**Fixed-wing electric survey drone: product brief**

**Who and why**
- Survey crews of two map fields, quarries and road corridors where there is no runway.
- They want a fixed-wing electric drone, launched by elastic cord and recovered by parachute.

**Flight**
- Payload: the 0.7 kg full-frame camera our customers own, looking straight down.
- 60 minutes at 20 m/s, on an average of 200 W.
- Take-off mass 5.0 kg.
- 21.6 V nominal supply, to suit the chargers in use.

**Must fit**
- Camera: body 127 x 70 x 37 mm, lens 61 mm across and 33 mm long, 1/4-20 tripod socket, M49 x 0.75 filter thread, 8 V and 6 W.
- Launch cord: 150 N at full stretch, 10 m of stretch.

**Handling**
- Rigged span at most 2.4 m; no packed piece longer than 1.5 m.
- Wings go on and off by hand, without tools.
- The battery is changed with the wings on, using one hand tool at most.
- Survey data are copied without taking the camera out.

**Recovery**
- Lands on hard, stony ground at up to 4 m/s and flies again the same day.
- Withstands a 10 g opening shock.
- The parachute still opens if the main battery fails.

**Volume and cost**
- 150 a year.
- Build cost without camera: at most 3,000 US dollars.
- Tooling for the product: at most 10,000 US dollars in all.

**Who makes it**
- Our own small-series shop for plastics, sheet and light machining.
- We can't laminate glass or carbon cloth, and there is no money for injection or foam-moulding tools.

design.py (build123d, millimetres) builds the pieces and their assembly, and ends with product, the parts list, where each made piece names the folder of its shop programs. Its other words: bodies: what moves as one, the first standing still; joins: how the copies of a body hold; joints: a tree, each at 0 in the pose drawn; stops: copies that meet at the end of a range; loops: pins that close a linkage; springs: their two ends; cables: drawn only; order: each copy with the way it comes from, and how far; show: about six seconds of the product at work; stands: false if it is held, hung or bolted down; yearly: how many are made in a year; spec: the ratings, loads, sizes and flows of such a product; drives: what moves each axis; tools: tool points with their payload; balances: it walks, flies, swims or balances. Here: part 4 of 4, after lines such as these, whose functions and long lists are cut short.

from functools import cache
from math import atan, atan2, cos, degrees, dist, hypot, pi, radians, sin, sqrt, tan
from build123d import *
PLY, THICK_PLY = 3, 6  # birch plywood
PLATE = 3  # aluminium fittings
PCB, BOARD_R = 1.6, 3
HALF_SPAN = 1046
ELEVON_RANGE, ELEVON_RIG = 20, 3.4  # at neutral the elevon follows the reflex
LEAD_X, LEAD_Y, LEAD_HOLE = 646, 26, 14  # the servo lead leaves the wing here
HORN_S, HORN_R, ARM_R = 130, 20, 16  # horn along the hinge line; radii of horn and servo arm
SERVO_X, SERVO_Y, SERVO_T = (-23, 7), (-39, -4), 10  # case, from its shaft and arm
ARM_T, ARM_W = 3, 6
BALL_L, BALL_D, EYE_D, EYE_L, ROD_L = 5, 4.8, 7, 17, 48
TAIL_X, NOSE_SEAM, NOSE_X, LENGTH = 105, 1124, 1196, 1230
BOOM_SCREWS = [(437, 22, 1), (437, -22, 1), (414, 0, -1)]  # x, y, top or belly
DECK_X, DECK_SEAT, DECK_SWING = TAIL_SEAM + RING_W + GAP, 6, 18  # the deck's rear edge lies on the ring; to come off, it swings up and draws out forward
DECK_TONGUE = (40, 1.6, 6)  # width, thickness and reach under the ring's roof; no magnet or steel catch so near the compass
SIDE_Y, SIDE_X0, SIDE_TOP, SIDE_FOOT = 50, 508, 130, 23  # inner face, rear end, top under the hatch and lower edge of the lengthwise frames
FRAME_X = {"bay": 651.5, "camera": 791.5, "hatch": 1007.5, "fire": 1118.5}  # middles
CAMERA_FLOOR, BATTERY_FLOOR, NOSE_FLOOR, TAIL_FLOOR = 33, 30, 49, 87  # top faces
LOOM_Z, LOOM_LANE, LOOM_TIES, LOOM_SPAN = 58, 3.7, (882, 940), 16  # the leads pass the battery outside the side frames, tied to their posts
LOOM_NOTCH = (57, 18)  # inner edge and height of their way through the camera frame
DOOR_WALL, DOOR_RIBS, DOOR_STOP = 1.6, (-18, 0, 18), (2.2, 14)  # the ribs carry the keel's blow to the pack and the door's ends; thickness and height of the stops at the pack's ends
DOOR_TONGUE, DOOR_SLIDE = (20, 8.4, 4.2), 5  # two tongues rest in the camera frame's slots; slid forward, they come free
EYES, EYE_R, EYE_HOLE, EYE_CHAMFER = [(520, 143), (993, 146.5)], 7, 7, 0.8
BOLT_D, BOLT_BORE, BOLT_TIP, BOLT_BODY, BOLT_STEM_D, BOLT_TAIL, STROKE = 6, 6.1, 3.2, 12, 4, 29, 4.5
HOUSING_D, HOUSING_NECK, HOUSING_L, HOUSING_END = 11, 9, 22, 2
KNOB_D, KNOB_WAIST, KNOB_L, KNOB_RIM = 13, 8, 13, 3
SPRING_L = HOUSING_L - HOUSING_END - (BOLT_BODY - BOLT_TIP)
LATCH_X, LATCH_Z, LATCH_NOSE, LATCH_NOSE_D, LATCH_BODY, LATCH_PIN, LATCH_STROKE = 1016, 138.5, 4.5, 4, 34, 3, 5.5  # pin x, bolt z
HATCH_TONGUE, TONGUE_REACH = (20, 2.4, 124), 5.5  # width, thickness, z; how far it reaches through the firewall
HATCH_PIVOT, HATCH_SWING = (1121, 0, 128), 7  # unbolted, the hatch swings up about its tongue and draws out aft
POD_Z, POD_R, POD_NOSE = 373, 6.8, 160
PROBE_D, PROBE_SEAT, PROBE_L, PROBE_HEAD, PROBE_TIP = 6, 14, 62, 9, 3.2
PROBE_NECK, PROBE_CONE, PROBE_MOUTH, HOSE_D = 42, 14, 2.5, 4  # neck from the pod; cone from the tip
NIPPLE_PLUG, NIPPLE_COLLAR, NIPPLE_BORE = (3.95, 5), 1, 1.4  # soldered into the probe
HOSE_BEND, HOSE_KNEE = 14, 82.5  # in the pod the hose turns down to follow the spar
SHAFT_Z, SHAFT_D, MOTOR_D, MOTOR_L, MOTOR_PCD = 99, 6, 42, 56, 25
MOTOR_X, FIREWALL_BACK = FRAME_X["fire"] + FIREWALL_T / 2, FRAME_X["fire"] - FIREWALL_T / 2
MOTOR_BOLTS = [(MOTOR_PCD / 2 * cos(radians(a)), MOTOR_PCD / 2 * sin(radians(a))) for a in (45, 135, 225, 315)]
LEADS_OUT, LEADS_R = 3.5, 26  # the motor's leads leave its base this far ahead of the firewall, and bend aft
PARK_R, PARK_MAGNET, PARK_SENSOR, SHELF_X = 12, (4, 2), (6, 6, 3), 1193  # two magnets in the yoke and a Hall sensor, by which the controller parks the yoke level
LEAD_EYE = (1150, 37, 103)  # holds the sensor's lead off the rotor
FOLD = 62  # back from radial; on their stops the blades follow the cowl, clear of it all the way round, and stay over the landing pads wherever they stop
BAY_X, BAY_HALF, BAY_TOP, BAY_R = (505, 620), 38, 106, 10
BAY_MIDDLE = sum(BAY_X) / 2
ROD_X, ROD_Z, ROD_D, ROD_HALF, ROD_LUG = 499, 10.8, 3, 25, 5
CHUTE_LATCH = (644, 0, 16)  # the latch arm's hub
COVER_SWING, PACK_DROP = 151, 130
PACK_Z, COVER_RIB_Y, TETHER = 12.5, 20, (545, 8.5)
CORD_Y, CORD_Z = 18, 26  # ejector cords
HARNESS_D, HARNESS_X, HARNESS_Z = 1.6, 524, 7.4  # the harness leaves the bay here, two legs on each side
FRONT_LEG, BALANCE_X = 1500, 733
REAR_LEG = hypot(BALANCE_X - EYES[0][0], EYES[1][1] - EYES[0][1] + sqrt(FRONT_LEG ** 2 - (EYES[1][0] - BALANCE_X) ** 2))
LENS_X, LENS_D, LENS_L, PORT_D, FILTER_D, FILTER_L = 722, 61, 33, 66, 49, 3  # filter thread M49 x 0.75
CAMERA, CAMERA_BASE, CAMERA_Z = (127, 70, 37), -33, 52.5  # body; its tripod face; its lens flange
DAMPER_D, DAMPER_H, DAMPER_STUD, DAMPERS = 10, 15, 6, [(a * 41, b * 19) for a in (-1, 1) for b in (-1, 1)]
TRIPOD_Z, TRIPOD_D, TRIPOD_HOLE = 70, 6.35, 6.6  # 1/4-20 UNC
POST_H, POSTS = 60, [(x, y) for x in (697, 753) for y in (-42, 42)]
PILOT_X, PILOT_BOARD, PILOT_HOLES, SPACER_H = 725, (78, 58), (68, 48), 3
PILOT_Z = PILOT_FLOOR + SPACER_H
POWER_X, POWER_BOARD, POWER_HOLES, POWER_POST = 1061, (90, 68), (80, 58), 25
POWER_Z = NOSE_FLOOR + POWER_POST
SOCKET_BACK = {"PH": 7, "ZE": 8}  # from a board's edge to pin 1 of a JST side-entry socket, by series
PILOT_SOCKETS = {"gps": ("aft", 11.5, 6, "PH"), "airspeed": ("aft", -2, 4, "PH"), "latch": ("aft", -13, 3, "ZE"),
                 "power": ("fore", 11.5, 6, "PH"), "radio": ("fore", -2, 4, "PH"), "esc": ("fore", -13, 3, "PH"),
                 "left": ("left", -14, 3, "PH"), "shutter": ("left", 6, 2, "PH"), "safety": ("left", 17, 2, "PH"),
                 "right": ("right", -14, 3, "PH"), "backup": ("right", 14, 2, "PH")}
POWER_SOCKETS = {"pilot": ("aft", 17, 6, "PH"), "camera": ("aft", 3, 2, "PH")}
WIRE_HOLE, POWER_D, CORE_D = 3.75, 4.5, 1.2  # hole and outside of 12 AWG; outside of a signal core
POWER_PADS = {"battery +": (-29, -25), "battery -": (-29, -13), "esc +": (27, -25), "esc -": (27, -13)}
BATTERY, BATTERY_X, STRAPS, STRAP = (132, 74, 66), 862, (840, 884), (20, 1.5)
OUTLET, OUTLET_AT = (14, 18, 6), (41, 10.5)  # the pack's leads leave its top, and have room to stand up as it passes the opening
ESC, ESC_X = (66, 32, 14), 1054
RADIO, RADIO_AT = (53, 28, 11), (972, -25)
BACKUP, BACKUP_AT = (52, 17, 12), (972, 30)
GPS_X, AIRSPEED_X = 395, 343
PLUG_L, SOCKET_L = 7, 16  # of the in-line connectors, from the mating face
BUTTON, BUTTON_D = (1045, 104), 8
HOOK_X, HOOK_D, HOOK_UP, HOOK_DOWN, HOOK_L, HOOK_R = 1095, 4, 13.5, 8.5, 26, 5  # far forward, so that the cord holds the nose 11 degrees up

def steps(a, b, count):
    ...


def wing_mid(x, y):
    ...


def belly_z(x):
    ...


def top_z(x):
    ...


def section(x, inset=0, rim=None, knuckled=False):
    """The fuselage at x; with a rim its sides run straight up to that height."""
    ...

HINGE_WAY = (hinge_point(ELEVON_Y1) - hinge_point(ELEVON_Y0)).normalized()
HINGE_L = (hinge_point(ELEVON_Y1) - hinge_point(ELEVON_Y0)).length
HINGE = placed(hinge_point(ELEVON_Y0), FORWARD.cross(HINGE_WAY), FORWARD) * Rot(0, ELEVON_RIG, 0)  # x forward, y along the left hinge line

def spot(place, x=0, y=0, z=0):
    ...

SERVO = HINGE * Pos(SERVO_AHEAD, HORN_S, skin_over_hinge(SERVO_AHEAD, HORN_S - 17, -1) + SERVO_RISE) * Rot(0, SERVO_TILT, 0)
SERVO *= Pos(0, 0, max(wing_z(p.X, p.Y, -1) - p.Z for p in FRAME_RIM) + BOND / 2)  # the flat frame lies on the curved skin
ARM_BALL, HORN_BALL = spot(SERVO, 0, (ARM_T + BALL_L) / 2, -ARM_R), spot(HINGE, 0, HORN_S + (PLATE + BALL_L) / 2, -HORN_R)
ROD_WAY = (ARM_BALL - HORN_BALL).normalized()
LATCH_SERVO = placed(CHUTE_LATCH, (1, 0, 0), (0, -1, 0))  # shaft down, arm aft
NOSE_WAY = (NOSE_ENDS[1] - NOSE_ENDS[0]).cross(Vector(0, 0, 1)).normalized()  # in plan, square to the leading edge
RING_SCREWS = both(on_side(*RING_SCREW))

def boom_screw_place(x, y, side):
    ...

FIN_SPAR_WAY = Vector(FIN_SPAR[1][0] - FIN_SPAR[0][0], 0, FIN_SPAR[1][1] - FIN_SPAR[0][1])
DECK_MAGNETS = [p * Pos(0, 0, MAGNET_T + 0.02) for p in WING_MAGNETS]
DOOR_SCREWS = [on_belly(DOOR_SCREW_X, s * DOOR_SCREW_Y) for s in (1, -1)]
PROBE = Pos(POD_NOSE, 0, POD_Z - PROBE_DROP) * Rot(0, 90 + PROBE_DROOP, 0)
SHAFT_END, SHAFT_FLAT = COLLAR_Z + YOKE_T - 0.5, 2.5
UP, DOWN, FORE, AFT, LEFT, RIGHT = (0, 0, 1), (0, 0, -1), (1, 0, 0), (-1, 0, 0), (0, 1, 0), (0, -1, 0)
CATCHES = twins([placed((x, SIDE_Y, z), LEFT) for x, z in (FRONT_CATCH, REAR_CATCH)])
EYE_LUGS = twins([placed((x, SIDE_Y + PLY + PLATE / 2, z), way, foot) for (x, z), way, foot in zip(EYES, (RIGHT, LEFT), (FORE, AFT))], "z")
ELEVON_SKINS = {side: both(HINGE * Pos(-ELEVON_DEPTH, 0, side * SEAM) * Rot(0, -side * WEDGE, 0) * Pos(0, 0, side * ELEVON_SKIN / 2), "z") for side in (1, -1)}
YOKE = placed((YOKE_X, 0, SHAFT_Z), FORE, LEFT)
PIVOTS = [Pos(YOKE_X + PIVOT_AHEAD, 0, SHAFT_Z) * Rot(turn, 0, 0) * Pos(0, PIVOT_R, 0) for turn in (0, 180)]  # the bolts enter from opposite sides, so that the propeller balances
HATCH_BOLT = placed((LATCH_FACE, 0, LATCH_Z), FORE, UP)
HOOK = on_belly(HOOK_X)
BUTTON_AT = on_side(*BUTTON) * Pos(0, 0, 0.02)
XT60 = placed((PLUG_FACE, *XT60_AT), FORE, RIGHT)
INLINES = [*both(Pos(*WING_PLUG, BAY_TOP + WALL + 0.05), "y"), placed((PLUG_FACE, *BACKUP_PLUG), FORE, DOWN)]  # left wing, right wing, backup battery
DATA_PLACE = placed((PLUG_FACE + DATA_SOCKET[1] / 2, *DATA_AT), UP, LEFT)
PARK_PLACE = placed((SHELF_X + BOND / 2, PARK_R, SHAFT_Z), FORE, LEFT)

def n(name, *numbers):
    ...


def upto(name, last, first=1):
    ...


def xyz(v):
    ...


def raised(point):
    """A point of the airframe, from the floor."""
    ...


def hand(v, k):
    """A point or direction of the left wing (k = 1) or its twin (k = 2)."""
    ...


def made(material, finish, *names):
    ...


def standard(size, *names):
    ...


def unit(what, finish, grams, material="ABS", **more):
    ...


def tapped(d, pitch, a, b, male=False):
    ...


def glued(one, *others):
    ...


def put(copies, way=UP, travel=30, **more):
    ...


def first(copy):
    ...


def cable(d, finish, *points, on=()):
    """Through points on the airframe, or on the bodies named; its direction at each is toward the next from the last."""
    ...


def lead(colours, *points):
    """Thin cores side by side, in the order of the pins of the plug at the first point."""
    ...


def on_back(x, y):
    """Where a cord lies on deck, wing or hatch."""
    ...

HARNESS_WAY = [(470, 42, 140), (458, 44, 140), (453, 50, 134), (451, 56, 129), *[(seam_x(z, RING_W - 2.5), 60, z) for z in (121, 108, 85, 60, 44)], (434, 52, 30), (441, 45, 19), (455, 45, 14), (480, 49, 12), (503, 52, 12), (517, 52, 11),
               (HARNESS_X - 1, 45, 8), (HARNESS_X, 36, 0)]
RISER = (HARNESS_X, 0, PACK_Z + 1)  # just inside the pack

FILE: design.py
def laid_leg(eye, side):
    """From an eye lug aft along the back, down its own side behind the wing, round the chine and through the cover's notch."""
    (x, z), outside, inside = eye, SIDE_Y + PLY + PLATE + 2, SIDE_Y + 0.5
    if x > BALANCE_X:  # beside the hatch, outside the leaning lug and inside the rear eye
        shift, back = -1, [(x, inside, z), (x, outside - 1, z), on_back(x - 8, outside + 1), *[on_back(at, outside) for at in steps(x - 30, 690, 20)],
                           *[on_back(at, y) for at, y in zip(steps(670, 496, 10), steps(outside - 1, 43, 10))]]
    else:
        shift, back = 1, [(x, outside, z), (x, inside, z), on_back(x - 8, 47), on_back(x - 24, 45)]
    way = [(at + shift, y - shift * (up < 20), up) for at, y, up in HARNESS_WAY]
    lying = [tuple(section(p[0], -HARNESS_D / 2 - 0.4).closest_points(p)[0]) for p in way]
    return [(a, side * b, c) for a, b, c in (*back, *lying, (HARNESS_X + shift, COVER_RIB_Y, HARNESS_Z), (HARNESS_X + shift, 8, HARNESS_Z + 1), RISER)]


def ducted(side, lane, from_above=True):
    """A lead's way past the battery, from aft: out through the side frame's window, through the camera frame's notch, under both ties, and in ahead of the opening."""
    z, y, notch = LOOM_Z + lane * LOOM_LANE, SIDE_Y + PLY + LOOM_LANE / 2, LOOM_NOTCH[0] + 3
    x, top = FRAME_X["camera"] - 2.5, LOOM_Z + 17  # the centre of the bend down from the autopilot
    r = top - z
    drop = [(x - r, 44, top + 17), (x - r, SIDE_Y + PLY / 2, top + 10), (x - r, notch - 3, top), (x - r * sin(pi / 4), notch - 0.5, top - r * sin(pi / 4))]
    run = [(FRAME_X["camera"], notch, z), (830, notch - 3, z), (862, y, z), *[(at, y, z) for at in steps(*LOOM_TIES, 3)], (949, y, z + 2), (959, SIDE_Y + 1, z + 8), (968, 43, z + 12)]
    return [(a, side * b, c) for a, b, c in drop * from_above + run]


EDGES = {"fore": (1, 0), "aft": (-1, 0), "left": (0, 1), "right": (0, -1)}


def socket_at(size, edge, place, back):
    dx, dy = EDGES[edge]
    return (dx * (size[0] / 2 - back), place) if dx else (place, dy * (size[1] / 2 - back))


def plugged(name):
    """From the plug in a socket of the autopilot or power board, out past the board's edge."""
    size, x0, z, (edge, place, _, series) = (PILOT_BOARD, PILOT_X, PILOT_Z, PILOT_SOCKETS[name]) if name in PILOT_SOCKETS else (POWER_BOARD, POWER_X, POWER_Z, POWER_SOCKETS[name])
    return [(x0 + x, y, z + PCB + 2.2) for x, y in (socket_at(size, edge, place, back) for back in (SOCKET_BACK[series] - 1, -3))]


def tail(place, end, y=0, z=2):
    """Where a lead leaves the back of a plug (end < 0) or a socket."""
    return [spot(place, x, y, z) for x in (end, end + (6 if end > 0 else -6))]


def soldered(name):
    x, y = POWER_PADS[name]
    return [(POWER_X + x, y, POWER_Z + PCB + dz) for dz in (0, 6)]


GREY, DARK, LIGHT, BLACK = "#7d8588 paint", "#414244 paint", "#b4bbbe paint", "#1f1f1f plastic"
SERVO_UNIT = "digital wing servo 30 x 10 x 35, 6 V 1.5 A, 0.7 N m, metal gears 300:1, ball-raced, with arm"
MOTOR_UNIT = "brushless outrunner motor 42 x 56, 400 rpm/V, 25 V 1000 W, two ball bearings"
HINGE_UNIT = "barbed nylon hinge point 3.2 x 38, with removable pin"
HANDS = {1: "Left", 2: "Right"}
LINING_UNIT = "aramid honeycomb sheet 3 mm, glass-faced on one side, 190 g/m2, cut with a knife"
LININGS = {"upper nose": 14, "upper rear": 29, "lower nose": 14, "lower rear": 29}  # grams
RIB_NAMES = ["Root rib", "Lug rib", "Joiner rib", "Middle rib", "Elevon bay rib", "Outer rib"]

pieces = {
    **made("ABS", DARK, "Fuselage shell", "Left fin skin", "Right fin skin"),
    **made("ABS", GREY, *[f"{h} {part}" for h in HANDS.values() for part in ("upper skin", "lower skin")], "Elevon top", "Elevon bottom"),
    **made("PA12", DARK, "Tail boom", "Joint ring", "Fin pod", "Parachute cover", "Battery door"),
    **made("PA12", GREY, "Rear deck", "Left wing tip", "Right wing tip", "Left servo cover", "Right servo cover"),
    **made("PA12", LIGHT, "Front hatch", "Left cheek", "Right cheek", "Nose cowl", "Spinner"),
    **made("PA12", "#1f1f1f paint", "Tail cap"),
    **made("PA12", "white plastic", "Bay liner", "Fin mount", "Fin nose", "Hook pad", "Door block", "Tongue guide", "Slotted bush"),
    **made("ABS", "grey plastic", "Left nose strip", "Right nose strip"),
    **made("plywood", "plywood", *RIB_NAMES, "Spar web", "Rear web", "Elevon web", "Elevon rib", "Hinge block", "Servo frame", "Sleeve plug", "Fin spar", "Fin rib",
           "Side frame", "Bay frame", "Camera frame", "Hatch frame", "Camera floor", "Battery tray", "Tail shelf", "Rim strip", "Skid frame", "Skid plate", "Latch keeper", "Nose tray", "Autopilot tray", "Sensor tray", "Boom former"),
    **made("phenolic laminate", "#8a8a4a plastic", "Firewall"),
    **made("aluminium 7075-T6", "black anodised", "Eye lug", "Left blade lug", "Right blade lug", "Rear tongue", "Horn"),
    **made("aluminium 7075-T6", "aluminium", "Yoke", "Wing pin", "Pin bush"),
    **made("aluminium 6061-T6", "black anodised", "Catch housing", "Catch knob"),
    **made("aluminium 5052-H32", "aluminium", "Camera cradle"),
    **made("stainless steel 303", "stainless steel", "Catch bolt", "Hatch bolt"),
    **made("stainless steel 304", "stainless steel", "Catch spring", "Launch hook", "Cover rod"),
    **made("brass C360", "brass", "Pitot probe", "Hose nipple"),
    **made("ABS", BLACK, "Latch plate"),
    **made("rubber", "black rubber", "Camera pad"),
    **made("foam", "black foam", "Keel pad", "Nose pad", "Tail pad"),
    **made("FR4", "green plastic", "Autopilot board", "Power board"),
    **standard("ISO7380 M3x5", "Cradle screw"),
    **standard("ISO7380 M3x6", "Lug screw"),
    **standard("ISO7380 M3x8", "Tray screw", "Power screw"),
    **standard("ISO7380 M3x12", "Tongue screw"),
    **standard("ISO10642 M3x12", "Autopilot screw"),
    **standard("ISO2338 3x8", "Tongue dowel"),
    **standard("ISO7380 M4x12", "Door screw"),
    **standard("INSERT M2x4", "Probe insert"),
    **standard("INSERT M4x8", "Door insert"),
    **standard("ISO4762 M2x8", "Link screw"),
    **standard("ISO4762 M3x10", "Motor screw"),
    **standard("ISO4762 M3x16", "Spinner screw"),
    **standard("ISO4026 M2x4", "Probe screw"),
    **standard("ISO4026 M4x4", "Yoke screw"),
    **standard("TAPPING 2.2x6.5", "Fin screw", "Servo screw", "Ring screw"),
    **standard("ISO7045 M2x6", "Cover screw"),
    **standard("TAPPING 2.9x9.5", "Boom screw", "Sensor tray screw"),
    **standard("TAPPING 2.9x13", "Cowl screw"),
    **standard("ISO4032 M2", "Link nut", "Cover nut"),
    **standard("ISO4032 M3", "Damper nut"),
    **standard("ISO4032 M4", "Hook nut"),
    **standard("ISO10511 M4", "Hook locknut"),
    **standard("ISO4035 M8x0.75", "Button nut"),
    **standard("ISO10511 M3", "Blade nut", "Autopilot nut"),
    **standard("MAGNET 10x3", "Magnet"),
    **standard("MAGNET 4x2", "Parking magnet"),
    "Latch pin": {"bought": "ISO2338 3x20", "finish": "blackened steel"},
    "Blade screw": unit("propeller pivot bolt M3 x 20, plain shank 13, grade 12.9", "blackened steel", 1.5, "steel 42CrMo4", threads=[tapped(3, 0.5, (0, 0, -13), (0, 0, -20), True)]),
    "Tongue nut": unit("flanged nylon-insert locknut M3, flange 8", "zinc steel", 0.6, "mild steel S235", threads=[tapped(3, 0.5, (0, 0, 0), (0, 0, 4))]),
    "Push rod": unit("threaded push rod M2 x 48", "stainless steel", 1, "stainless steel 304", threads=[tapped(2, 0.4, (0, 0, 0), (0, 0, ROD_L), True)]),
    **{name: unit("pultruded carbon strip 8 x 0.8", BLACK, 11, "carbon fibre") for name in ("Spar cap", "Lower spar cap")},
    **{f"{h} {part} lining": unit(LINING_UNIT, "#b8863b plastic", grams, "aramid honeycomb") for h in HANDS.values() for part, grams in LININGS.items()},
    "Joiner sleeve": unit("carbon tube 22 x 20.1", BLACK, 23, "carbon fibre"),
    "Wing joiner": unit("carbon tube 20 x 17", BLACK, 64, "carbon fibre"),
    "Hinge fork": unit(HINGE_UNIT, "white plastic", 0.25, "PA6"),
    "Hinge eye": unit(HINGE_UNIT, "white plastic", 0.2, "PA6"),

    "Link ball": unit("ball link M2 x 4.8", "brass", 0.4, "brass C360"),
    "Link eye": unit("ball link M2 x 4.8", BLACK, 0.3, "PA6", threads=[tapped(2, 0.4, (EYE_L, 0, 0), (6, 0, 0))]),
    "Servo case": unit(SERVO_UNIT, "#b02a22 paint", 25, "aluminium 6061-T6"),
    "Servo arm": unit(SERVO_UNIT, "aluminium", 3, "aluminium 6061-T6", threads=[tapped(2, 0.4, (0, ARM_T / 2, -ARM_R), (0, -ARM_T / 2, -ARM_R))]),
    "Motor stator": unit(MOTOR_UNIT, "copper", 140, "aluminium 6061-T6", threads=[tapped(3, 0.5, (x, y, 0), (x, y, 7)) for x, y in MOTOR_BOLTS]),
    "Motor rotor": unit(MOTOR_UNIT, "blackened steel", 100, "steel C45", threads=[tapped(3, 0.5, (0, 0, SHAFT_END), (0, 0, SHAFT_END - 10))]),
    "Blade": unit("folding propeller blade 14 x 9, 8 mm root", "#a9b0b3 plastic", 12, "PA6-GF30"),
    "Motor controller": unit("brushless motor controller 6S 60 A with brake, propeller parking and current limit, set to 40 A", "aluminium", 60, "aluminium 6061-T6"),
    "Parking sensor": unit("Hall sensor module of the motor controller, 5 V, with lead", BLACK, 0.3),
    **{name: unit("cable tie 2.5 x 100, heat-stabilised", BLACK, 0.2, "PA6") for name in ("Cable tie", "Loom tie")},
    "Battery": unit("lithium-ion battery 6S3P 21700, 21.6 V 12 Ah, with 60 A protection and thermistor", "#27509b plastic", 1290),
    "Backup battery": unit("lithium battery 2S 7.4 V 350 mAh with protection and thermistor", "#c9c9c9 plastic", 22),
    "Battery socket": unit("XT60 connector, aircraft side, 60 A", "yellow plastic", 4, "PA6"),
    "Battery plug": unit("XT60 connector, battery side, 60 A", "yellow plastic", 4, "PA6"),
    "Lead socket": unit("in-line connector 3-pin 2.54, aircraft side, 3 A", BLACK, 0.6, "PA6"),
    "Lead plug": unit("in-line connector 3-pin 2.54, lead side, 3 A", BLACK, 0.4, "PA6"),
    "Grommet": unit("rubber grommet 14 x 9", "black rubber", 0.4, "rubber"),
    "Battery strap": unit("hook-and-loop strap 20 x 400", "black fabric", 6, "fabric"),
    "Radio": unit("telemetry radio module 900 MHz 1 W, 5 V, with whip aerial", BLACK, 30),
    "Satellite receiver": unit("GNSS receiver and compass module with patch aerial, 5 V", "#1f7a45 plastic", 22),
    "Airspeed sensor": unit("differential pressure sensor module 1 psi, I2C, 5 V", BLACK, 5),
    "Safety button": unit("latching safety push button 8 mm, 5 V", "stainless steel", 3, threads=[tapped(BUTTON_D, 0.75, (0, 0, 0), (0, 0, -9), True)]),
    "Camera": unit("full-frame mapping camera with 35 mm lens, 8 V 6 W", BLACK, 700, threads=[tapped(TRIPOD_D, 1.27, (0, CAMERA_BASE, TRIPOD_Z - CAMERA_Z), (0, CAMERA_BASE + 7, TRIPOD_Z - CAMERA_Z)),
                                                                                             tapped(FILTER_D, 0.75, (0, 0, -LENS_L), (0, 0, FILTER_L - LENS_L))]),
    "Lens filter": unit("slim screw-in protective filter 49 mm, coated glass", "clear", 10, "glass", threads=[tapped(FILTER_D, 0.75, (0, 0, 0), (0, 0, 2), True)]),
    "Data socket": unit("USB-C extension lead 0.3 m with moulded socket", BLACK, 8),
    "Camera screw": unit("knurled camera thumb screw 1/4-20", "aluminium", 4, "aluminium 6061-T6", threads=[tapped(TRIPOD_D, 1.27, (0, 0, 0), (0, 0, -6.5), True)]),
    "Damper": unit("vibration mount 10 x 15, M3 stud and M3 socket", "black rubber", 2.5, "rubber",
                   threads=[tapped(3, 0.5, (0, 0, 0), (0, 0, -DAMPER_STUD), True), tapped(3, 0.5, (0, 0, DAMPER_H), (0, 0, DAMPER_H - DAMPER_STUD))]),
    "Board damper": unit("silicone damping spacer 6.5 x 3.2 x 3", "#3d7fd0 rubber", 0.1, "silicone"),
    "Tray post": unit("hexagon standoff M3 x 60", "aluminium", 3.2, "aluminium 6061-T6", threads=[tapped(3, 0.5, (0, 0, 0), (0, 0, POST_H))]),
    "Power post": unit("hexagon standoff M3 x 25", "aluminium", 1.3, "aluminium 6061-T6", threads=[tapped(3, 0.5, (0, 0, 0), (0, 0, POWER_POST))]),
    "Parachute": unit(f"annular ripstop parachute 2.1 m, packed, with riser and four clip-on harness legs of 1.6 mm UHMWPE, 2.5 kN, {FRONT_LEG} and {REAR_LEG:.0f} long", "orange fabric", 215, "fabric"),
}
for piece, threads in {"Catch bolt": [tapped(3, 0.5, (0, 0, BOLT_TAIL), (0, 0, HOUSING_L), True)], "Catch knob": [tapped(3, 0.5, (0, 0, 0), (0, 0, KNOB_L))]}.items():
    pieces[piece]["threads"] = threads

CROSS_FRAMES = ["Bay frame-1", "Camera frame-1", "Hatch frame-1"]
# Every machine screw that has no locknut is set with threadlocker, and so are the catch knobs.
# The catch bolts, the tongues' ramps and the hatch bolt get a film of PTFE grease.
# Each wing is closed in the two nests on which its skins were trimmed: they hold its twist and reflex, and the linings' cut edges locate spar and rear web.
joins = [
    *glued("Fuselage shell-1", "Joint ring-1", *CROSS_FRAMES, "Firewall-1", "Bay liner-1", "Hook pad-1", "Door block-1", "Skid frame-1", *upto("Skid plate", 2), *upto("Nose pad", 2), "Tail pad-1", *upto("Catch housing", 4)),
    *glued("Tail shelf-1", "Joint ring-1", "Fuselage shell-1", "Bay liner-1"), *glued("Battery door-1", *upto("Keel pad", 3)), *glued("Keel pad-2", *n("Keel pad", 1, 3)), *glued("Nose pad-1", "Nose pad-2"),
    *[j for k, h in HANDS.items() for part in (f"Rim strip-{k}", f"{h} cheek-1") for j in glued(part, f"Side frame-{k}", "Fuselage shell-1")],
    *[[tie, f"Side frame-{k}", "tie"] for k in HANDS for tie in n("Loom tie", 2 * k - 1, 2 * k)],
    *[j for k in (1, 2) for j in glued(f"Side frame-{k}", *CROSS_FRAMES, "Tail shelf-1", "Camera floor-1", "Battery tray-1", "Skid frame-1",
                                          *[copy for name in ("Catch housing", "Tongue guide", "Eye lug") for copy in n(name, 2 * k - 1, 2 * k)])],
    *glued("Camera floor-1", "Skid frame-1", *upto("Damper nut", 4)), *glued("Skid plate-2", "Skid frame-1"),
    *glued("Nose tray-1", "Hatch frame-1", "Firewall-1", "Hook pad-1"),
    *glued("Nose cowl-1", "Parking sensor-1"), *glued("Yoke-1", *upto("Parking magnet", 2)), ["Cable tie-1", "Firewall-1", "tie"],
    *glued("Nose tray-1", "Motor controller-1"), *glued("Sensor tray-1", "Satellite receiver-1", "Airspeed sensor-1"),  # on foam tape, which peels off
    *glued("Battery tray-1", "Door block-1"), *[[insert, "Door block-1", "press"] for insert in upto("Door insert", 2)],
    *glued("Hatch frame-1", "Battery socket-1", "Lead socket-3", "Data socket-1"), *glued("Bay liner-1", *upto("Lead socket", 2)),
    *glued("Battery tray-1", "Radio-1", "Backup battery-1"),  # on hook-and-loop tape, so that they come out
    ["Battery plug-1", "Battery socket-1", "press"], *[[f"Lead plug-{k}", f"Lead socket-{k}", "press"] for k in (1, 2, 3)],  # held by their sprung contacts, pulled by hand
    *[[strap, "Battery-1", "tie"] for strap in upto("Battery strap", 2)],  # closed by hook and loop
    *glued("Pin bush-1", "Wing pin-1"),
    *glued("Camera cradle-1", *upto("Camera pad", 2)),
    *glued("Bay liner-1", "Cover rod-1"),
    *glued("Rear deck-1", *n("Magnet", 1, 2)), ["Magnet-1", "Magnet-3", "magnet"], ["Magnet-2", "Magnet-4", "magnet"],
    *glued("Front hatch-1", "Latch plate-1"), *glued("Hatch frame-1", "Latch keeper-1"), ["Latch pin-1", "Hatch bolt-1", "press"],
    *glued("Tail boom-1", "Boom former-1", "Tail cap-1", "Fin mount-1"), *glued("Fin mount-1", "Fin spar-1"),
    *[j for h in HANDS.values() for j in glued(f"{h} fin skin-1", "Fin mount-1", "Fin spar-1", "Fin rib-1", "Fin nose-1", "Fin pod-1")],
    *glued("Left fin skin-1", "Right fin skin-1"), ["Hose nipple-1", "Pitot probe-1", "solder"], ["Probe insert-1", "Fin pod-1", "press"],
]
bodies = {"airframe": [],
          "propeller": ["Motor rotor-1", "Yoke-1", "Yoke screw-1", "Spinner-1", "Spinner screw-1", *upto("Blade screw", 2), *upto("Blade nut", 2), *upto("Parking magnet", 2)],
          "left blade": ["Blade-1"], "right blade": ["Blade-2"], "latch arm": ["Servo arm-3"], "parachute cover": ["Parachute cover-1"], "parachute": ["Parachute-1"],
          "hatch bolt": ["Hatch bolt-1", "Latch pin-1"]}
OPEN = {"left blade": FOLD, "right blade": FOLD}
joints = [
    {"name": "propeller", "type": "hinge", "on": "airframe", "moves": "propeller", "at": raised(YOKE.position), "axis": list(FORE)},
    *[{"name": name, "type": "hinge", "on": "propeller", "moves": name, "at": raised(p.position), "axis": list(way), "range": [0, OPEN[name]], "holds_by": "load"}  # spin throws it out, the wind folds it
      for name, p, way in zip(OPEN, PIVOTS, (DOWN, UP))],
    {"name": "parachute latch", "type": "hinge", "on": "airframe", "moves": "latch arm", "at": raised(CHUTE_LATCH), "axis": list(DOWN), "range": [0, 90]},
    {"name": "parachute cover", "type": "hinge", "on": "airframe", "moves": "parachute cover", "at": raised((ROD_X, 0, ROD_Z)), "axis": list(LEFT), "range": [0, COVER_SWING],
     "after": {"parachute latch": 90}, "holds_by": "load", "lifted": True},  # once open it slips off its rod and hangs on its tether
    {"name": "parachute", "type": "slide", "on": "airframe", "moves": "parachute", "at": raised((BAY_MIDDLE, 0, 60)), "axis": list(DOWN), "range": [0, PACK_DROP],
     "after": {"parachute latch": 90, "parachute cover": COVER_SWING}, "holds_by": "load", "comes_out": True, "lifted": True},  # it lies on the cover; once out it unfolds
    {"name": "hatch bolt", "type": "slide", "on": "airframe", "moves": "hatch bolt", "at": raised(HATCH_BOLT.position), "axis": list(FORE), "range": [0, LATCH_STROKE]},
]
springs = [{"copy": "Catch spring-5", "from": ["hatch bolt", raised(spot(HATCH_BOLT, z=LATCH_BODY))], "to": ["airframe", raised(spot(HATCH_BOLT, z=LATCH_BODY + SPRING_L))]}]
stops = [{"joint": "hatch bolt", "at": at, "between": ["Latch pin-1", "Front hatch-1"]} for at in (0, LATCH_STROKE)]
stops += [{"joint": name, "at": 0, "between": [*bodies[name], "Yoke-1"]} for name in OPEN]
drives = [{"joint": "propeller", "by": ["Motor stator-1", "Motor rotor-1"], "rated": 0.6, "peak": 0.9, "speed": 48000},  # 0.0239 N m an ampere
          {"joint": "parachute latch", "by": ["Servo case-3", "Servo arm-3"], "rated": 0.22, "peak": 0.55, "speed": 320}]  # on the 5 V rail
loops, wing_steps, side_steps, catch_steps, pulled = [], [], [], [], {}

for k, place in enumerate(CATCHES, 1):
    name, out = f"wing catch {k}", Plane(place).z_dir
    bodies[name] = [f"Catch bolt-{k}", f"Catch knob-{k}"]
    # pulled right out, the knob also turns a quarter on to its rest
    joints.append({"name": name, "type": "slide", "on": "airframe", "moves": name, "at": raised(place.position), "axis": xyz(out), "range": [0, STROKE]})
    springs.append({"copy": f"Catch spring-{k}", "from": [name, raised(spot(place, z=BOLT_BODY - BOLT_TIP))], "to": ["airframe", raised(spot(place, z=HOUSING_L - HOUSING_END))]})
    stops += [{"joint": name, "at": at, "between": [f"{part}-{k}", f"Catch housing-{k}"]} for at, part in ((0, "Catch knob"), (STROKE, "Catch bolt"))]
    catch_steps += [{"group": name, "steps": [first(f"Catch housing-{k}"), put(f"Catch spring-{k}", -out), put(f"Catch bolt-{k}", -out, 40), put(f"Catch knob-{k}", out)]}, put(f"@{name}", out, 40)]
    pulled.update({copy: xyz(out * STROKE) for copy in bodies[name]})

for k, h in HANDS.items():
    side, (a, b) = h.lower(), (2 * k - 1, 2 * k)
    out, axis = hand(LEFT, k), hand(HINGE_WAY, k)
    below, above = hand(-Plane(SERVO).z_dir, k), hand(Plane(SERVO).z_dir, k)
    upper, lower, tip, cover = (f"{h} {part}-1" for part in ("upper skin", "lower skin", "wing tip", "servo cover"))
    ribs, spar, web, horn = [f"{name}-{k}" for name in RIB_NAMES], f"Spar web-{k}", f"Elevon web-{k}", f"Horn-{k}"
    top, bottom, ends = f"Elevon top-{k}", f"Elevon bottom-{k}", upto("Elevon rib", 3 * k, 3 * k - 2)
    forks, eyes = upto("Hinge fork", 4 * k, 4 * k - 3), upto("Hinge eye", 4 * k, 4 * k - 3)
    blocks, ahead = upto("Hinge block", 8 * k, 8 * k - 7), hand(Plane(HINGE).x_dir, k)
    joins += [j for pad, stem in zip(blocks, forks + eyes) for j in glued(pad, stem, f"Rear web-{k}" if stem in forks else web)]
    strip, caps, bush, linings = f"{h} nose strip-1", [f"Spar cap-{k}", f"Lower spar cap-{k}"], ("Pin bush-1", "Slotted bush-1")[k - 1], [f"{h} {part} lining-1" for part in LININGS]
    joins += [j for skin, cap, panels in zip((upper, lower), caps, (linings[:2], linings[2:])) for j in glued(skin, tip, strip, cap, *panels, *ribs[:2], f"Rear web-{k}")]
    joins += [j for panel in linings for j in glued(panel, *ribs[2:])]
    dowels = upto("Tongue dowel", 4 * k, 4 * k - 3)
    joins += [*glued(f"{h} blade lug-1", ribs[1], *dowels[:2]), *glued(f"Rear tongue-{k}", ribs[1], *dowels[2:]), *glued(ribs[1], *dowels)]
    joins += [*glued(upper, lower, f"Magnet-{2 + k}"), *glued(lower, f"Servo frame-{k}"), *glued(f"Rear web-{k}", *linings[1::2]),
              *glued(spar, *ribs[1:], *caps), *glued(f"Joiner sleeve-{k}", *ribs[:3], f"Sleeve plug-{k}"), *glued(bush, *ribs[:2]),
              *glued(f"Servo frame-{k}", *upto("Cover nut", 4 * k, 4 * k - 3)), *glued(f"Rear web-{k}", *forks), *glued(web, *eyes, horn), *glued(top, bottom, web, *ends, horn), *glued(bottom, web, *ends, horn)]
    bodies[f"{side} elevon"] = [top, bottom, web, *ends, horn, *eyes, *blocks[4:], f"Link ball-{b}", f"Link screw-{b}"]
    bodies[f"{side} servo arm"] = [f"Servo arm-{k}", f"Link ball-{a}", f"Link screw-{a}"]
    bodies[f"{side} push rod"] = [f"Push rod-{k}", *n("Link eye", a, b), *n("Link nut", a, b)]
    up = [c if k == 1 else -c for c in axis]  # positive lifts the trailing edge
    joints += [{"name": f"{side} elevon", "type": "hinge", "on": "airframe", "moves": f"{side} elevon", "at": raised(hand(spot(HINGE, y=HINGE_L / 2), k)), "axis": up, "range": [-ELEVON_RANGE, ELEVON_RANGE]},
               {"name": f"{side} servo", "type": "hinge", "on": "airframe", "moves": f"{side} servo arm", "at": raised(hand(SERVO.position, k)), "axis": up},
               {"name": f"{side} push rod", "type": "hinge", "on": f"{side} servo arm", "moves": f"{side} push rod", "at": raised(hand(ARM_BALL, k)), "axis": up}]
    loops.append({"between": [f"{side} push rod", f"{side} elevon"], "at": raised(hand(HORN_BALL, k)), "axis": up})
    # rated at the elevon: the servo's 0.28 and 0.7 N m and 400 degrees a second, through arm and horn
    drives.append({"joint": f"{side} elevon", "by": [f"Servo case-{k}", f"Servo arm-{k}"], "rated": 0.35, "peak": 0.87, "speed": 320})
    # lugs and guides go on each side frame while it lies alone on the bench
    side_steps.append({"group": f"{side} side", "steps": [first(f"Side frame-{k}"), put(n("Eye lug", a, b), out), put(upto("Lug screw", 6 * k, 6 * k - 5), hand(RIGHT, k)),
                                                          put(n("Tongue guide", a, b), hand(RIGHT, k)), put(f"Rim strip-{k}", out)]})
    wing_steps += [{"group": f"{side} wing", "steps": [
        first(spar), put(ribs[1:], UP, 60), put(caps[0]), put(caps[1], DOWN), put(strip, hand(NOSE_WAY, k)),
        put(f"Joiner sleeve-{k}", hand(RIGHT, k), 260), put(f"Sleeve plug-{k}", hand(RIGHT, k), 260), put(bush, hand(RIGHT, k), 60), put(ribs[0], hand(RIGHT, k)),
        {"group": f"{side} top", "steps": [first(upper), put(linings[:2], DOWN)]}, put(f"@{side} top", UP, 60), put(tip, DOWN), put(f"Magnet-{2 + k}", UP, 10), put(f"{h} blade lug-1", UP, 100), put(f"Rear tongue-{k}", DOWN, 60),
        put(dowels, out, 10), put(upto("Tongue screw", 4 * k, 4 * k - 3), out, 14), put(upto("Tongue nut", 4 * k, 4 * k - 3), hand(RIGHT, k), 8),
        {"group": f"{side} elevon", "steps": [first(top), *[put(copies, hand(-Plane(HINGE).z_dir, k)) for copies in (web, blocks[4:], ends, horn)], put(bottom, hand(-Plane(ELEVON_SKINS[-1][0]).x_dir, k), 80),
                                             *[put(copies, ahead) for copies in (*map(list, zip(forks, eyes)), f"Rear web-{k}", blocks[:4])]]},
        put(f"@{side} elevon", DOWN, 50),
        {"group": f"{side} underside", "steps": [first(lower), put(linings[2:]), put(f"Grommet-{k}", DOWN, 10), put(f"Servo frame-{k}", above), put(upto("Cover nut", 4 * k, 4 * k - 3), above)]},
        put(f"@{side} underside", DOWN, 60),
        {"group": f"{side} servo", "steps": [first(cover), put([f"Servo case-{k}", f"Servo arm-{k}"], above), put(n("Servo screw", a, b), above)]},
        put(f"@{side} servo", below), put(upto("Cover screw", 4 * k, 4 * k - 3), below),
        {"group": f"{side} link", "steps": [first(f"Push rod-{k}"), put(f"Link nut-{a}", hand(ROD_WAY, k)), put(f"Link nut-{b}", hand(-ROD_WAY, k)),
                                           put([f"Link eye-{a}", f"Link ball-{a}"], hand(ROD_WAY, k)), put([f"Link eye-{b}", f"Link ball-{b}"], hand(-ROD_WAY, k))]},
        put(f"@{side} link", axis), put(n("Link screw", a, b), axis)]}]

SPAR_UP, DOOR_OUT = FIN_SPAR_WAY.normalized(), -Plane(DOOR_SCREWS[0]).z_dir
order = [
    first("Fuselage shell-1"), put("Joint ring-1", (0.22, 0, 1), 130), *[put(f"Ring screw-{k}", Plane(p).z_dir) for k, p in enumerate(RING_SCREWS, 1)],
    {"group": "block", "steps": [first("Door block-1"), put(upto("Door insert", 2), DOOR_OUT)]}, put("@block", UP, 140), put(["Hook pad-1", "Skid plate-2"], UP, 140), put("Skid plate-1", (0.5, 0, 1), 140),
    {"group": "hook", "steps": [first("Launch hook-1"), put("Hook nut-1", Plane(HOOK).z_dir)]}, put("@hook", -Plane(HOOK).z_dir), put("Hook locknut-1", Plane(HOOK).z_dir),
    put(["Tail pad-1", "Nose pad-1"], DOWN), put("Nose pad-2", DOWN), put("Bay liner-1", UP, 140), put("Cover rod-1", LEFT, 80), put("Parachute-1", DOWN, 120),
    {"put": ["Parachute cover-1"], "turn": {"at": raised((ROD_X, 0, ROD_Z)), "axis": list(LEFT), "angle": 90}, "from": list(DOWN), "travel": 30},
    {"put": ["Servo case-3", "Servo arm-3"], "path": [[12, 0, 0], [0, 0, 140]]},  # with the cover off, the servo lifts straight out of the finished fuselage
    {"group": "frame", "steps": [
        *side_steps, first("@left side"), put(["Camera floor-1", "Battery tray-1", "Tail shelf-1"], RIGHT), put("@right side", RIGHT),
        put(CROSS_FRAMES[:2], DOWN, 110), put("Hatch frame-1", FORE), put("Nose tray-1", FORE), put("Firewall-1", FORE),
        put(upto("Tray post", 4) + upto("Power post", 4), UP, 100), put(upto("Damper nut", 4) + upto("Tray screw", 4) + upto("Power screw", 4), DOWN), put("Skid frame-1", DOWN),
        {"put": upto("Loom tie", 4), "in_place": "tied"}]},
    put("@frame", UP, 140), put(["Left cheek-1", "Right cheek-1"]), put(n("Servo screw", 5, 6), FORE), *catch_steps, put("Safety button-1", Plane(BUTTON_AT).z_dir), put("Button nut-1", -Plane(BUTTON_AT).z_dir, 14),
    put(["Motor stator-1", "Motor rotor-1"], FORE), put(upto("Motor screw", 4), AFT, 12), {"put": ["Cable tie-1"], "in_place": "tied"},
    put("Nose cowl-1", FORE, 110), put(upto("Cowl screw", 4), AFT, 15), put("Parking sensor-1", FORE),
    put("Motor controller-1", UP, 100), put("Power board-1", UP, 70), put(upto("Power screw", 8, 5)),
    put(["Radio-1", "Backup battery-1", "Battery socket-1", "Data socket-1", *upto("Lead socket", 3)], UP, 120),
    put(upto("Damper", 4), UP, 100), put("Camera cradle-1", UP, 100), put(upto("Cradle screw", 4)), put(upto("Camera pad", 2), UP, 100), put("Camera-1", UP, 130),
    {"put": ["Camera screw-1"], "path": [[0, -8, 0], [0, 0, 80]]}, put("Lens filter-1", DOWN),
    {"group": "autopilot", "steps": [first("Autopilot tray-1"), put(upto("Board damper", 4)), put("Autopilot board-1"), put(upto("Autopilot screw", 4), DOWN), put(upto("Autopilot nut", 4))]},
    put("@autopilot", UP, 60), put(upto("Tray screw", 8, 5)),
    {"group": "sensors", "steps": [first("Sensor tray-1"), put(["Satellite receiver-1", "Airspeed sensor-1"])]}, put("@sensors", AFT, 130), put(upto("Sensor tray screw", 2), UP, 60),
    {"group": "tail", "steps": [
        first("Tail boom-1"), put("Boom former-1", FORE, 180), put("Tail cap-1", AFT), put("Fin mount-1"), put("Fin spar-1", SPAR_UP, 60), put("Left fin skin-1", LEFT), put(["Fin rib-1", "Fin nose-1"], RIGHT), put("Fin pod-1", RIGHT), put("Right fin skin-1", RIGHT),
        put("Fin screw-1", LEFT), put("Fin screw-2", RIGHT), put("Probe insert-1", LEFT),
        {"group": "probe", "steps": [first("Pitot probe-1"), put("Hose nipple-1", -Plane(PROBE).z_dir)]}, put("@probe", Plane(PROBE).z_dir), put("Probe screw-1", LEFT)]},
    put("@tail", AFT, 140), *[put(f"Boom screw-{k}", Plane(boom_screw_place(*s)).z_dir) for k, s in enumerate(BOOM_SCREWS, 1)],
    {"group": "yoke", "steps": [first("Yoke-1"), put(upto("Parking magnet", 2), AFT)]}, put("@yoke", FORE), put("Yoke screw-1"), put("Spinner-1", FORE), put("Spinner screw-1", FORE, 40),
    put("Blade-1", LEFT), put("Blade-2", RIGHT), put("Blade screw-1"), put("Blade nut-1", DOWN), put("Blade screw-2", DOWN), put("Blade nut-2"),
    {"put": upto("Lead plug", 2), "path": [[-10, 0, 0], [0, 0, 40]]}, put("Lead plug-3"),
    {"group": "wing", "steps": [wing_steps[0], first("@left wing"), put(["Wing joiner-1", "Wing pin-1"], RIGHT, 260), wing_steps[1], put("@right wing", RIGHT, 260)]},
    put("@wing", UP, 70, aside=pulled),
    {"group": "deck", "steps": [first("Rear deck-1"), *[put(f"Magnet-{k}", -Plane(p).z_dir) for k, p in enumerate(DECK_MAGNETS, 1)]]},
    {"put": ["@deck"], "turn": {"at": raised((DECK_X, 0, top_z(DECK_X))), "axis": list(RIGHT), "angle": DECK_SWING}, "path": [xyz(spot(Rot(0, -DECK_SWING, 0), DECK_TONGUE[2] + 2)), [0, 0, 40]]},
    {"group": "hatch", "steps": [first("Front hatch-1"), put("Latch plate-1"), put("Catch spring-5", AFT, 30), put("Hatch bolt-1", AFT, 22), put("Latch pin-1"), put("Latch keeper-1", AFT, 10)]},
    # the battery goes in from below on its door, and is plugged in under the hatch: the wing stays on
    {"group": "battery", "steps": [first("Battery door-1"), *[put(pad, DOWN) for pad in upto("Keel pad", 3)], put("Battery-1"), {"put": upto("Battery strap", 2), "in_place": "tied"}]},
    {"put": ["@battery"], "path": [[DOOR_SLIDE, 0, 0], [0, 0, -110]]}, put(upto("Door screw", 2), DOOR_OUT), {"put": ["Battery plug-1"], "path": [[0, 10, 0], [0, 0, 40]]},
    {"put": ["@hatch"], "turn": {"at": raised(HATCH_PIVOT), "axis": list(LEFT), "angle": HATCH_SWING},
     "path": [xyz(spot(Rot(0, HATCH_SWING, 0), -TONGUE_REACH - 1)), [0, 0, 40]]},
]

LEAD_WAY = [spot(SERVO, -8, SERVO_Y[0]), spot(SERVO, -8, SERVO_Y[0] - 14), *[(x, y, wing_mid(x, y)) for x, y in ((540, 522), (614, 385), (660, 241), (650, 120), (LEAD_X, 50))],
            (LEAD_X, 33, 127), (LEAD_X, LEAD_Y, 117), (636, 30, 110.5), (610, 34, 110.5), (560, 34, 110), (550, 28, 110), (560, 22, 109.5)]  # with slack to plug it in under the raised wing
HOSE_TURNS = pi - atan2(FIN_SPAR_WAY.Z, -FIN_SPAR_WAY.X)
HOSE_ARC = [(HOSE_KNEE + HOSE_BEND * (tan(HOSE_TURNS / 2) - sin(a)), 0, POD_Z - HOSE_BEND * (1 - cos(a))) for a in steps(0, HOSE_TURNS, 5)]
PACK_LEADS = [(BATTERY_X + OUTLET_AT[0] + OUTLET[0] / 2, OUTLET_AT[1] + s * 3.5, BATTERY_FLOOR + BATTERY[2] + OUTLET[2] / 2) for s in (1, -1)]
SERVO_CORES, PAIR, HARNESS = ("orange", "red", "brown"), ("red", "black"), "#7d8588 fabric"
EJECTOR = [(63, CORD_Z), (58, CORD_Z), (55.6, CORD_Z + 6), (54.8, 92), (51.5, 101), (43, BAY_TOP - 1.3)]  # half a cord: from the bay's middle, z

# Supply rails
#   21.6 V, 25.2 V when full, 40 A at the controller's limit: battery, XT60, 12 AWG pair, power board's shunt, 12 AWG pair, motor controller, three 12 AWG leads, motor.
#   6 V, 3 A: power board, six-way lead, autopilot board, three-way leads to both elevon servos.
#   5.3 V, 3 A: power board, the same lead, autopilot board (3.3 V), and on to latch servo, radio, satellite receiver and airspeed sensor.
#   8 V, 1 A: power board, two-way lead, camera; its shutter lead comes from the autopilot's opto-coupler.
#   7.4 V: if the main battery fails, the backup battery feeds all of the 5 V rail through a 3 A step-down converter and a diode, and the parachute is released.
#   The autopilot measures both batteries.
# The battery's own protection guards the motor's circuit, a 4 A fuse the three converters. Both batteries are unplugged under the hatch, last on and first off.
# The throttle lead brakes or stops the motor; the safety button breaks that lead's signal. The motor starts only once the launch cord has dropped.
# Before the parachute opens the controller parks the yoke level, by its Hall sensor; without power the folded blades still clear the ground. The survey data leave by the USB-C socket under the hatch.
cables = [
    *[c for k in HANDS for c in lead(SERVO_CORES, *plugged(HANDS[k].lower()), *[hand(p, k) for p in ((702, 40, 103), (682, 35, 104), (656, 22, 106), (630, 22, 109))], *tail(INLINES[k - 1], SOCKET_L)[::-1])],
    *[c for k in HANDS for c in lead(SERVO_CORES, *tail(INLINES[k - 1], -PLUG_L), *[hand(p, k) for p in LEAD_WAY[::-1]])],
    *lead(SERVO_CORES, *plugged("latch"), (664, -11, 102), (648, 0, 92), spot(LATCH_SERVO, -8, SERVO_Y[0] - 20), spot(LATCH_SERVO, -8, SERVO_Y[0])),
    cable(POWER_D, "red rubber", PACK_LEADS[0], (930, 14, 99.5), (955, 19, 100), (985, 32, 103), (1004, 34, 110), (1013, 27, 121), *tail(XT60, -8, -3.6, 4)[::-1]),
    cable(POWER_D, "black rubber", PACK_LEADS[1], (930, 7, 99.5), (955, 12, 100), (985, 23, 101), (1004, 25, 106), (1013, 18, 115), *tail(XT60, -8, 3.6, 4)[::-1]),
    cable(POWER_D, "red rubber", *tail(XT60, 16, -3.6, 4), (1016, -42, 119), (1022, -43, 105), (1030, -30, 93), *soldered("battery +")[::-1]),
    cable(POWER_D, "black rubber", *tail(XT60, 16, 3.6, 4), (1021, -35, 113), (1030, -26, 106), (1032, -15, 94), *soldered("battery -")[::-1]),
    cable(POWER_D, "red rubber", *soldered("esc +"), (1076, -31, 94), (1062, -41, 87), (1046, -42, 70), (1030, -27, 64), (1027, -12, 62), (1027, -10, 58)),
    cable(POWER_D, "black rubber", *soldered("esc -"), (1078, -20, 99), (1068, -39, 97), (1066, -42, 74), (1052, -26, 68), (1036, -8, 67.5), (1026, -2, 66), (1025, -1, 58)),
    *[cable(POWER_D, colour, (ESC_X + ESC[0] / 2, y, 54), *[(MOTOR_X + LEADS_OUT + LEADS_R * (sin(a) - 1), y, 54 + LEADS_R * (1 - cos(a))) for a in steps(0, 0.4 * pi, 5)],
            (MOTOR_X + LEADS_OUT, y, SHAFT_Z - sqrt(19 ** 2 - y ** 2))) for y, colour in ((-6, "red rubber"), (0, "yellow rubber"), (6, "black rubber"))],
    cable(2.2, "black plastic", spot(PARK_PLACE, 0, PARK_SENSOR[1] / 2, 1.5), (1193.5, 14, 106), (1186, 21, 108), (1168, 31, 105), LEAD_EYE, (1132, 30, 103), (1119, 26, 102), (1111, 23, 92),
          (1110, 19, 70), (1101, 14, 57), (ESC_X + ESC[0] / 2, 12, 54)),
    cable(3, "black plastic", (777, CAMERA_BASE, 60), (777, -44, 58), (778, -52, 55), (783, -58, 53), *ducted(-1, -1.5, False), (985, -38, 70), (1001, -37.5, 74), (1011, -40.5, 79), (1013, -48.5, 89), spot(DATA_PLACE)),
    cable(3.2, "white plastic", *plugged("power"), (777, 18, 102), (779, 31, 99), *ducted(1, 1), (981, 29, 77), (997, 19, 78), *plugged("pilot")[::-1]),
    *lead(PAIR, (777, CAMERA_BASE + CAMERA[1], 60), (777, 45, 58), (778, 52, 56), (783, 58, 55), *ducted(1, -1, False), (981, 24, 70), (997, 7, 76), *plugged("camera")[::-1]),
    *lead(("white", "grey", "black"), *plugged("esc"), (774, -19, 102), (775, -32, 99), *ducted(-1, 0.5), (980, -20, 69), (1001, 8, 68), (1014, 8, 61), (ESC_X - ESC[0] / 2, 8, 54)),
    cable(2.4, "grey plastic", *plugged("radio"), (777, -7, 103), (780, -20, 102), (779, -33, 98), *ducted(-1, 1.5), (974, -34, 76), (972, -25, 70), (966, -23, 56), (*RADIO_AT, BATTERY_FLOOR + RADIO[2])),
    *lead(PAIR, *plugged("backup"), (748, -37, 103), (764, -38, 101), *ducted(-1, -0.5), (977, -25, 61), (986, 20, 60), (1003, 36, 72), (1012, 44, 84), *tail(INLINES[2], SOCKET_L)[::-1]),
    *lead(PAIR, (BACKUP_AT[0] + BACKUP[0] / 2, 30, 36), (1002, 30, 38), (1002, 40, 62), (999, 42, 110), (1002, 42, 131), (1008, 44, 136), *tail(INLINES[2], -PLUG_L)[::-1]),
    *lead(("grey", "white"), *plugged("safety"), (750, 37, 103), (766, 38, 101), *ducted(1, 0), (985, 38, 80), (1008, 38, 95), (1038, 33, 103), spot(BUTTON_AT, z=-12)),
    *lead(("yellow", "blue"), *plugged("shutter"), (738, 43, 105), (760, 47, 101), (768, 47, 94), (767, 45, 82), (766, CAMERA_BASE + CAMERA[1], 76)),
    cable(3, "black plastic", *plugged("gps"), (650, 10, 108), (610, 8, 110.5), (550, 7, 112), (504, 6, 113), (487, 5, 108), (470, 4, 100.5), (445, 3, 94), (428, 2, 90.5), (GPS_X + 22, 0, 90)),
    cable(2.4, "grey plastic", *plugged("airspeed"), (650, -3, 108), (610, -4, 110.5), (550, -4, 112), (504, -4, 112.5), (487, -5, 107.5), (470, -6, 101), (430, -8, 101), (385, -8, 102), (362, -4, 94), (AIRSPEED_X + 10, -3, 92)),
    cable(HOSE_D, "clear", spot(PROBE, z=-PROBE_SEAT - NIPPLE_COLLAR - 0.2), (130, 0, POD_Z), (120, 0, POD_Z), *HOSE_ARC, (108, 0, 342), (122, 0, 326), (150, 0, 297), (280, 0, 166), (296, 0, 150), (310, 0, 132), (312, 0, 118), (306, 0, 103),
          (285, 0, 96), (256, 0, 95), (244.5, 0, 90), (240, 0, 78.5), (244.5, 0, 67), (256, 0, 62), (285, 0, 62), (303, 0, 74), (314, 0, 90), (AIRSPEED_X - 14, 0, 93)),  # the loop lets the tail come off
    *[cable(2, "white fabric", *[(BAY_MIDDLE - a * dx, y, z) for a in (1, -1) for dx, z in EJECTOR[::a]]) for y in (CORD_Y, -CORD_Y)],
    # the cover's tether, which draws the canopy out and keeps the cover
    cable(HARNESS_D, HARNESS, *[(TETHER[0], dy - COVER_RIB_Y, TETHER[1]) for dy in (2, -2)], (553, -25, 8), (596, -23.5, 7), (603, -29, 7), (596, -34.5, 7), (560, -33, 8), (548, -30, 10), (544, -28, PACK_Z + 1),
          on=["parachute cover"] * 7 + ["parachute"] * 2),
    # harness: a leg of its own from each eye lug, under peel-off tape, into the pack; the rest of its length is folded in there with the riser;
    *[cable(HARNESS_D, HARNESS, *laid_leg(eye, side)) for eye in EYES for side in (1, -1)],
]

product = {
    "name": "Fixed-wing electric survey drone",  # balanced over the camera, it cruises at 20 m/s with the elevons 3 degrees up, and holds 14 m/s with 14
    "yearly": 150,
    "pieces": pieces, "bodies": bodies, "joins": joins, "joints": joints, "loops": loops, "stops": stops, "springs": springs, "drives": drives, "cables": cables, "order": order,
    "tools": [{"on": "Camera cradle-1", "at": raised((LENS_X, 0, CAMERA_Z)), "payload_kg": 0.7}],
    "balances": True,  # it flies
    "stands": False,  # it is held in the hand for the launch, and sinks level on to its pads at 3.3 to 4 m/s
    "spec": {"size": [LENGTH, 2 * HALF_SPAN, None], "grams": 5000, "volts": 21.6, "watts": 200, "run_hours": 1,
             "loads": [{"on": "Launch hook-1", "newtons": 150, "way": list(FORE), "at": raised(spot(HOOK, z=-HOOK_DOWN / 2))},  # the cord pulls 3 g
                       # the opening shock of 10 g pulls the front pair aft, and then all four along their legs
                       {"on": "Eye lug-2", "newtons": 255, "way": [-1, -0.04, 0], "at": raised(EYE_LUGS[1].position)},
                       {"on": "Eye lug-1", "newtons": 150, "way": [0.14, -0.04, 0.99], "at": raised(EYE_LUGS[0].position)},
                       # landing: what the keel gives the door at 3.5 m/s, and a tail-first touch
                       {"on": "Battery door-1", "newtons": 1400, "way": list(UP), "at": raised((823, 0, belly_z(823) - DOOR_WALL))},
                       {"on": "Tail cap-1", "newtons": 50, "way": list(UP), "at": raised((TAIL_X, 0, belly_z(TAIL_X)))}]},
    "show": [{"move": OPEN, "seconds": 0.6},
             {"move": {"propeller": 720, "left elevon": 18, "right elevon": 18}, "seconds": 1, "steady": True},
             {"move": {"propeller": 1440, "left elevon": -18, "right elevon": 18}, "seconds": 1, "steady": True},
             {"move": {"propeller": 2160, "left elevon": 18, "right elevon": -18}, "seconds": 1, "steady": True},
             {"move": {"propeller": 2520, "left elevon": 0, "right elevon": 0}, "seconds": 0.7},
             {"move": {"left blade": 0, "right blade": 0, "parachute latch": 90}, "seconds": 0.6},
             {"move": {"parachute cover": COVER_SWING}, "seconds": 0.6},
             {"move": {"parachute": PACK_DROP}, "seconds": 0.8}],
}
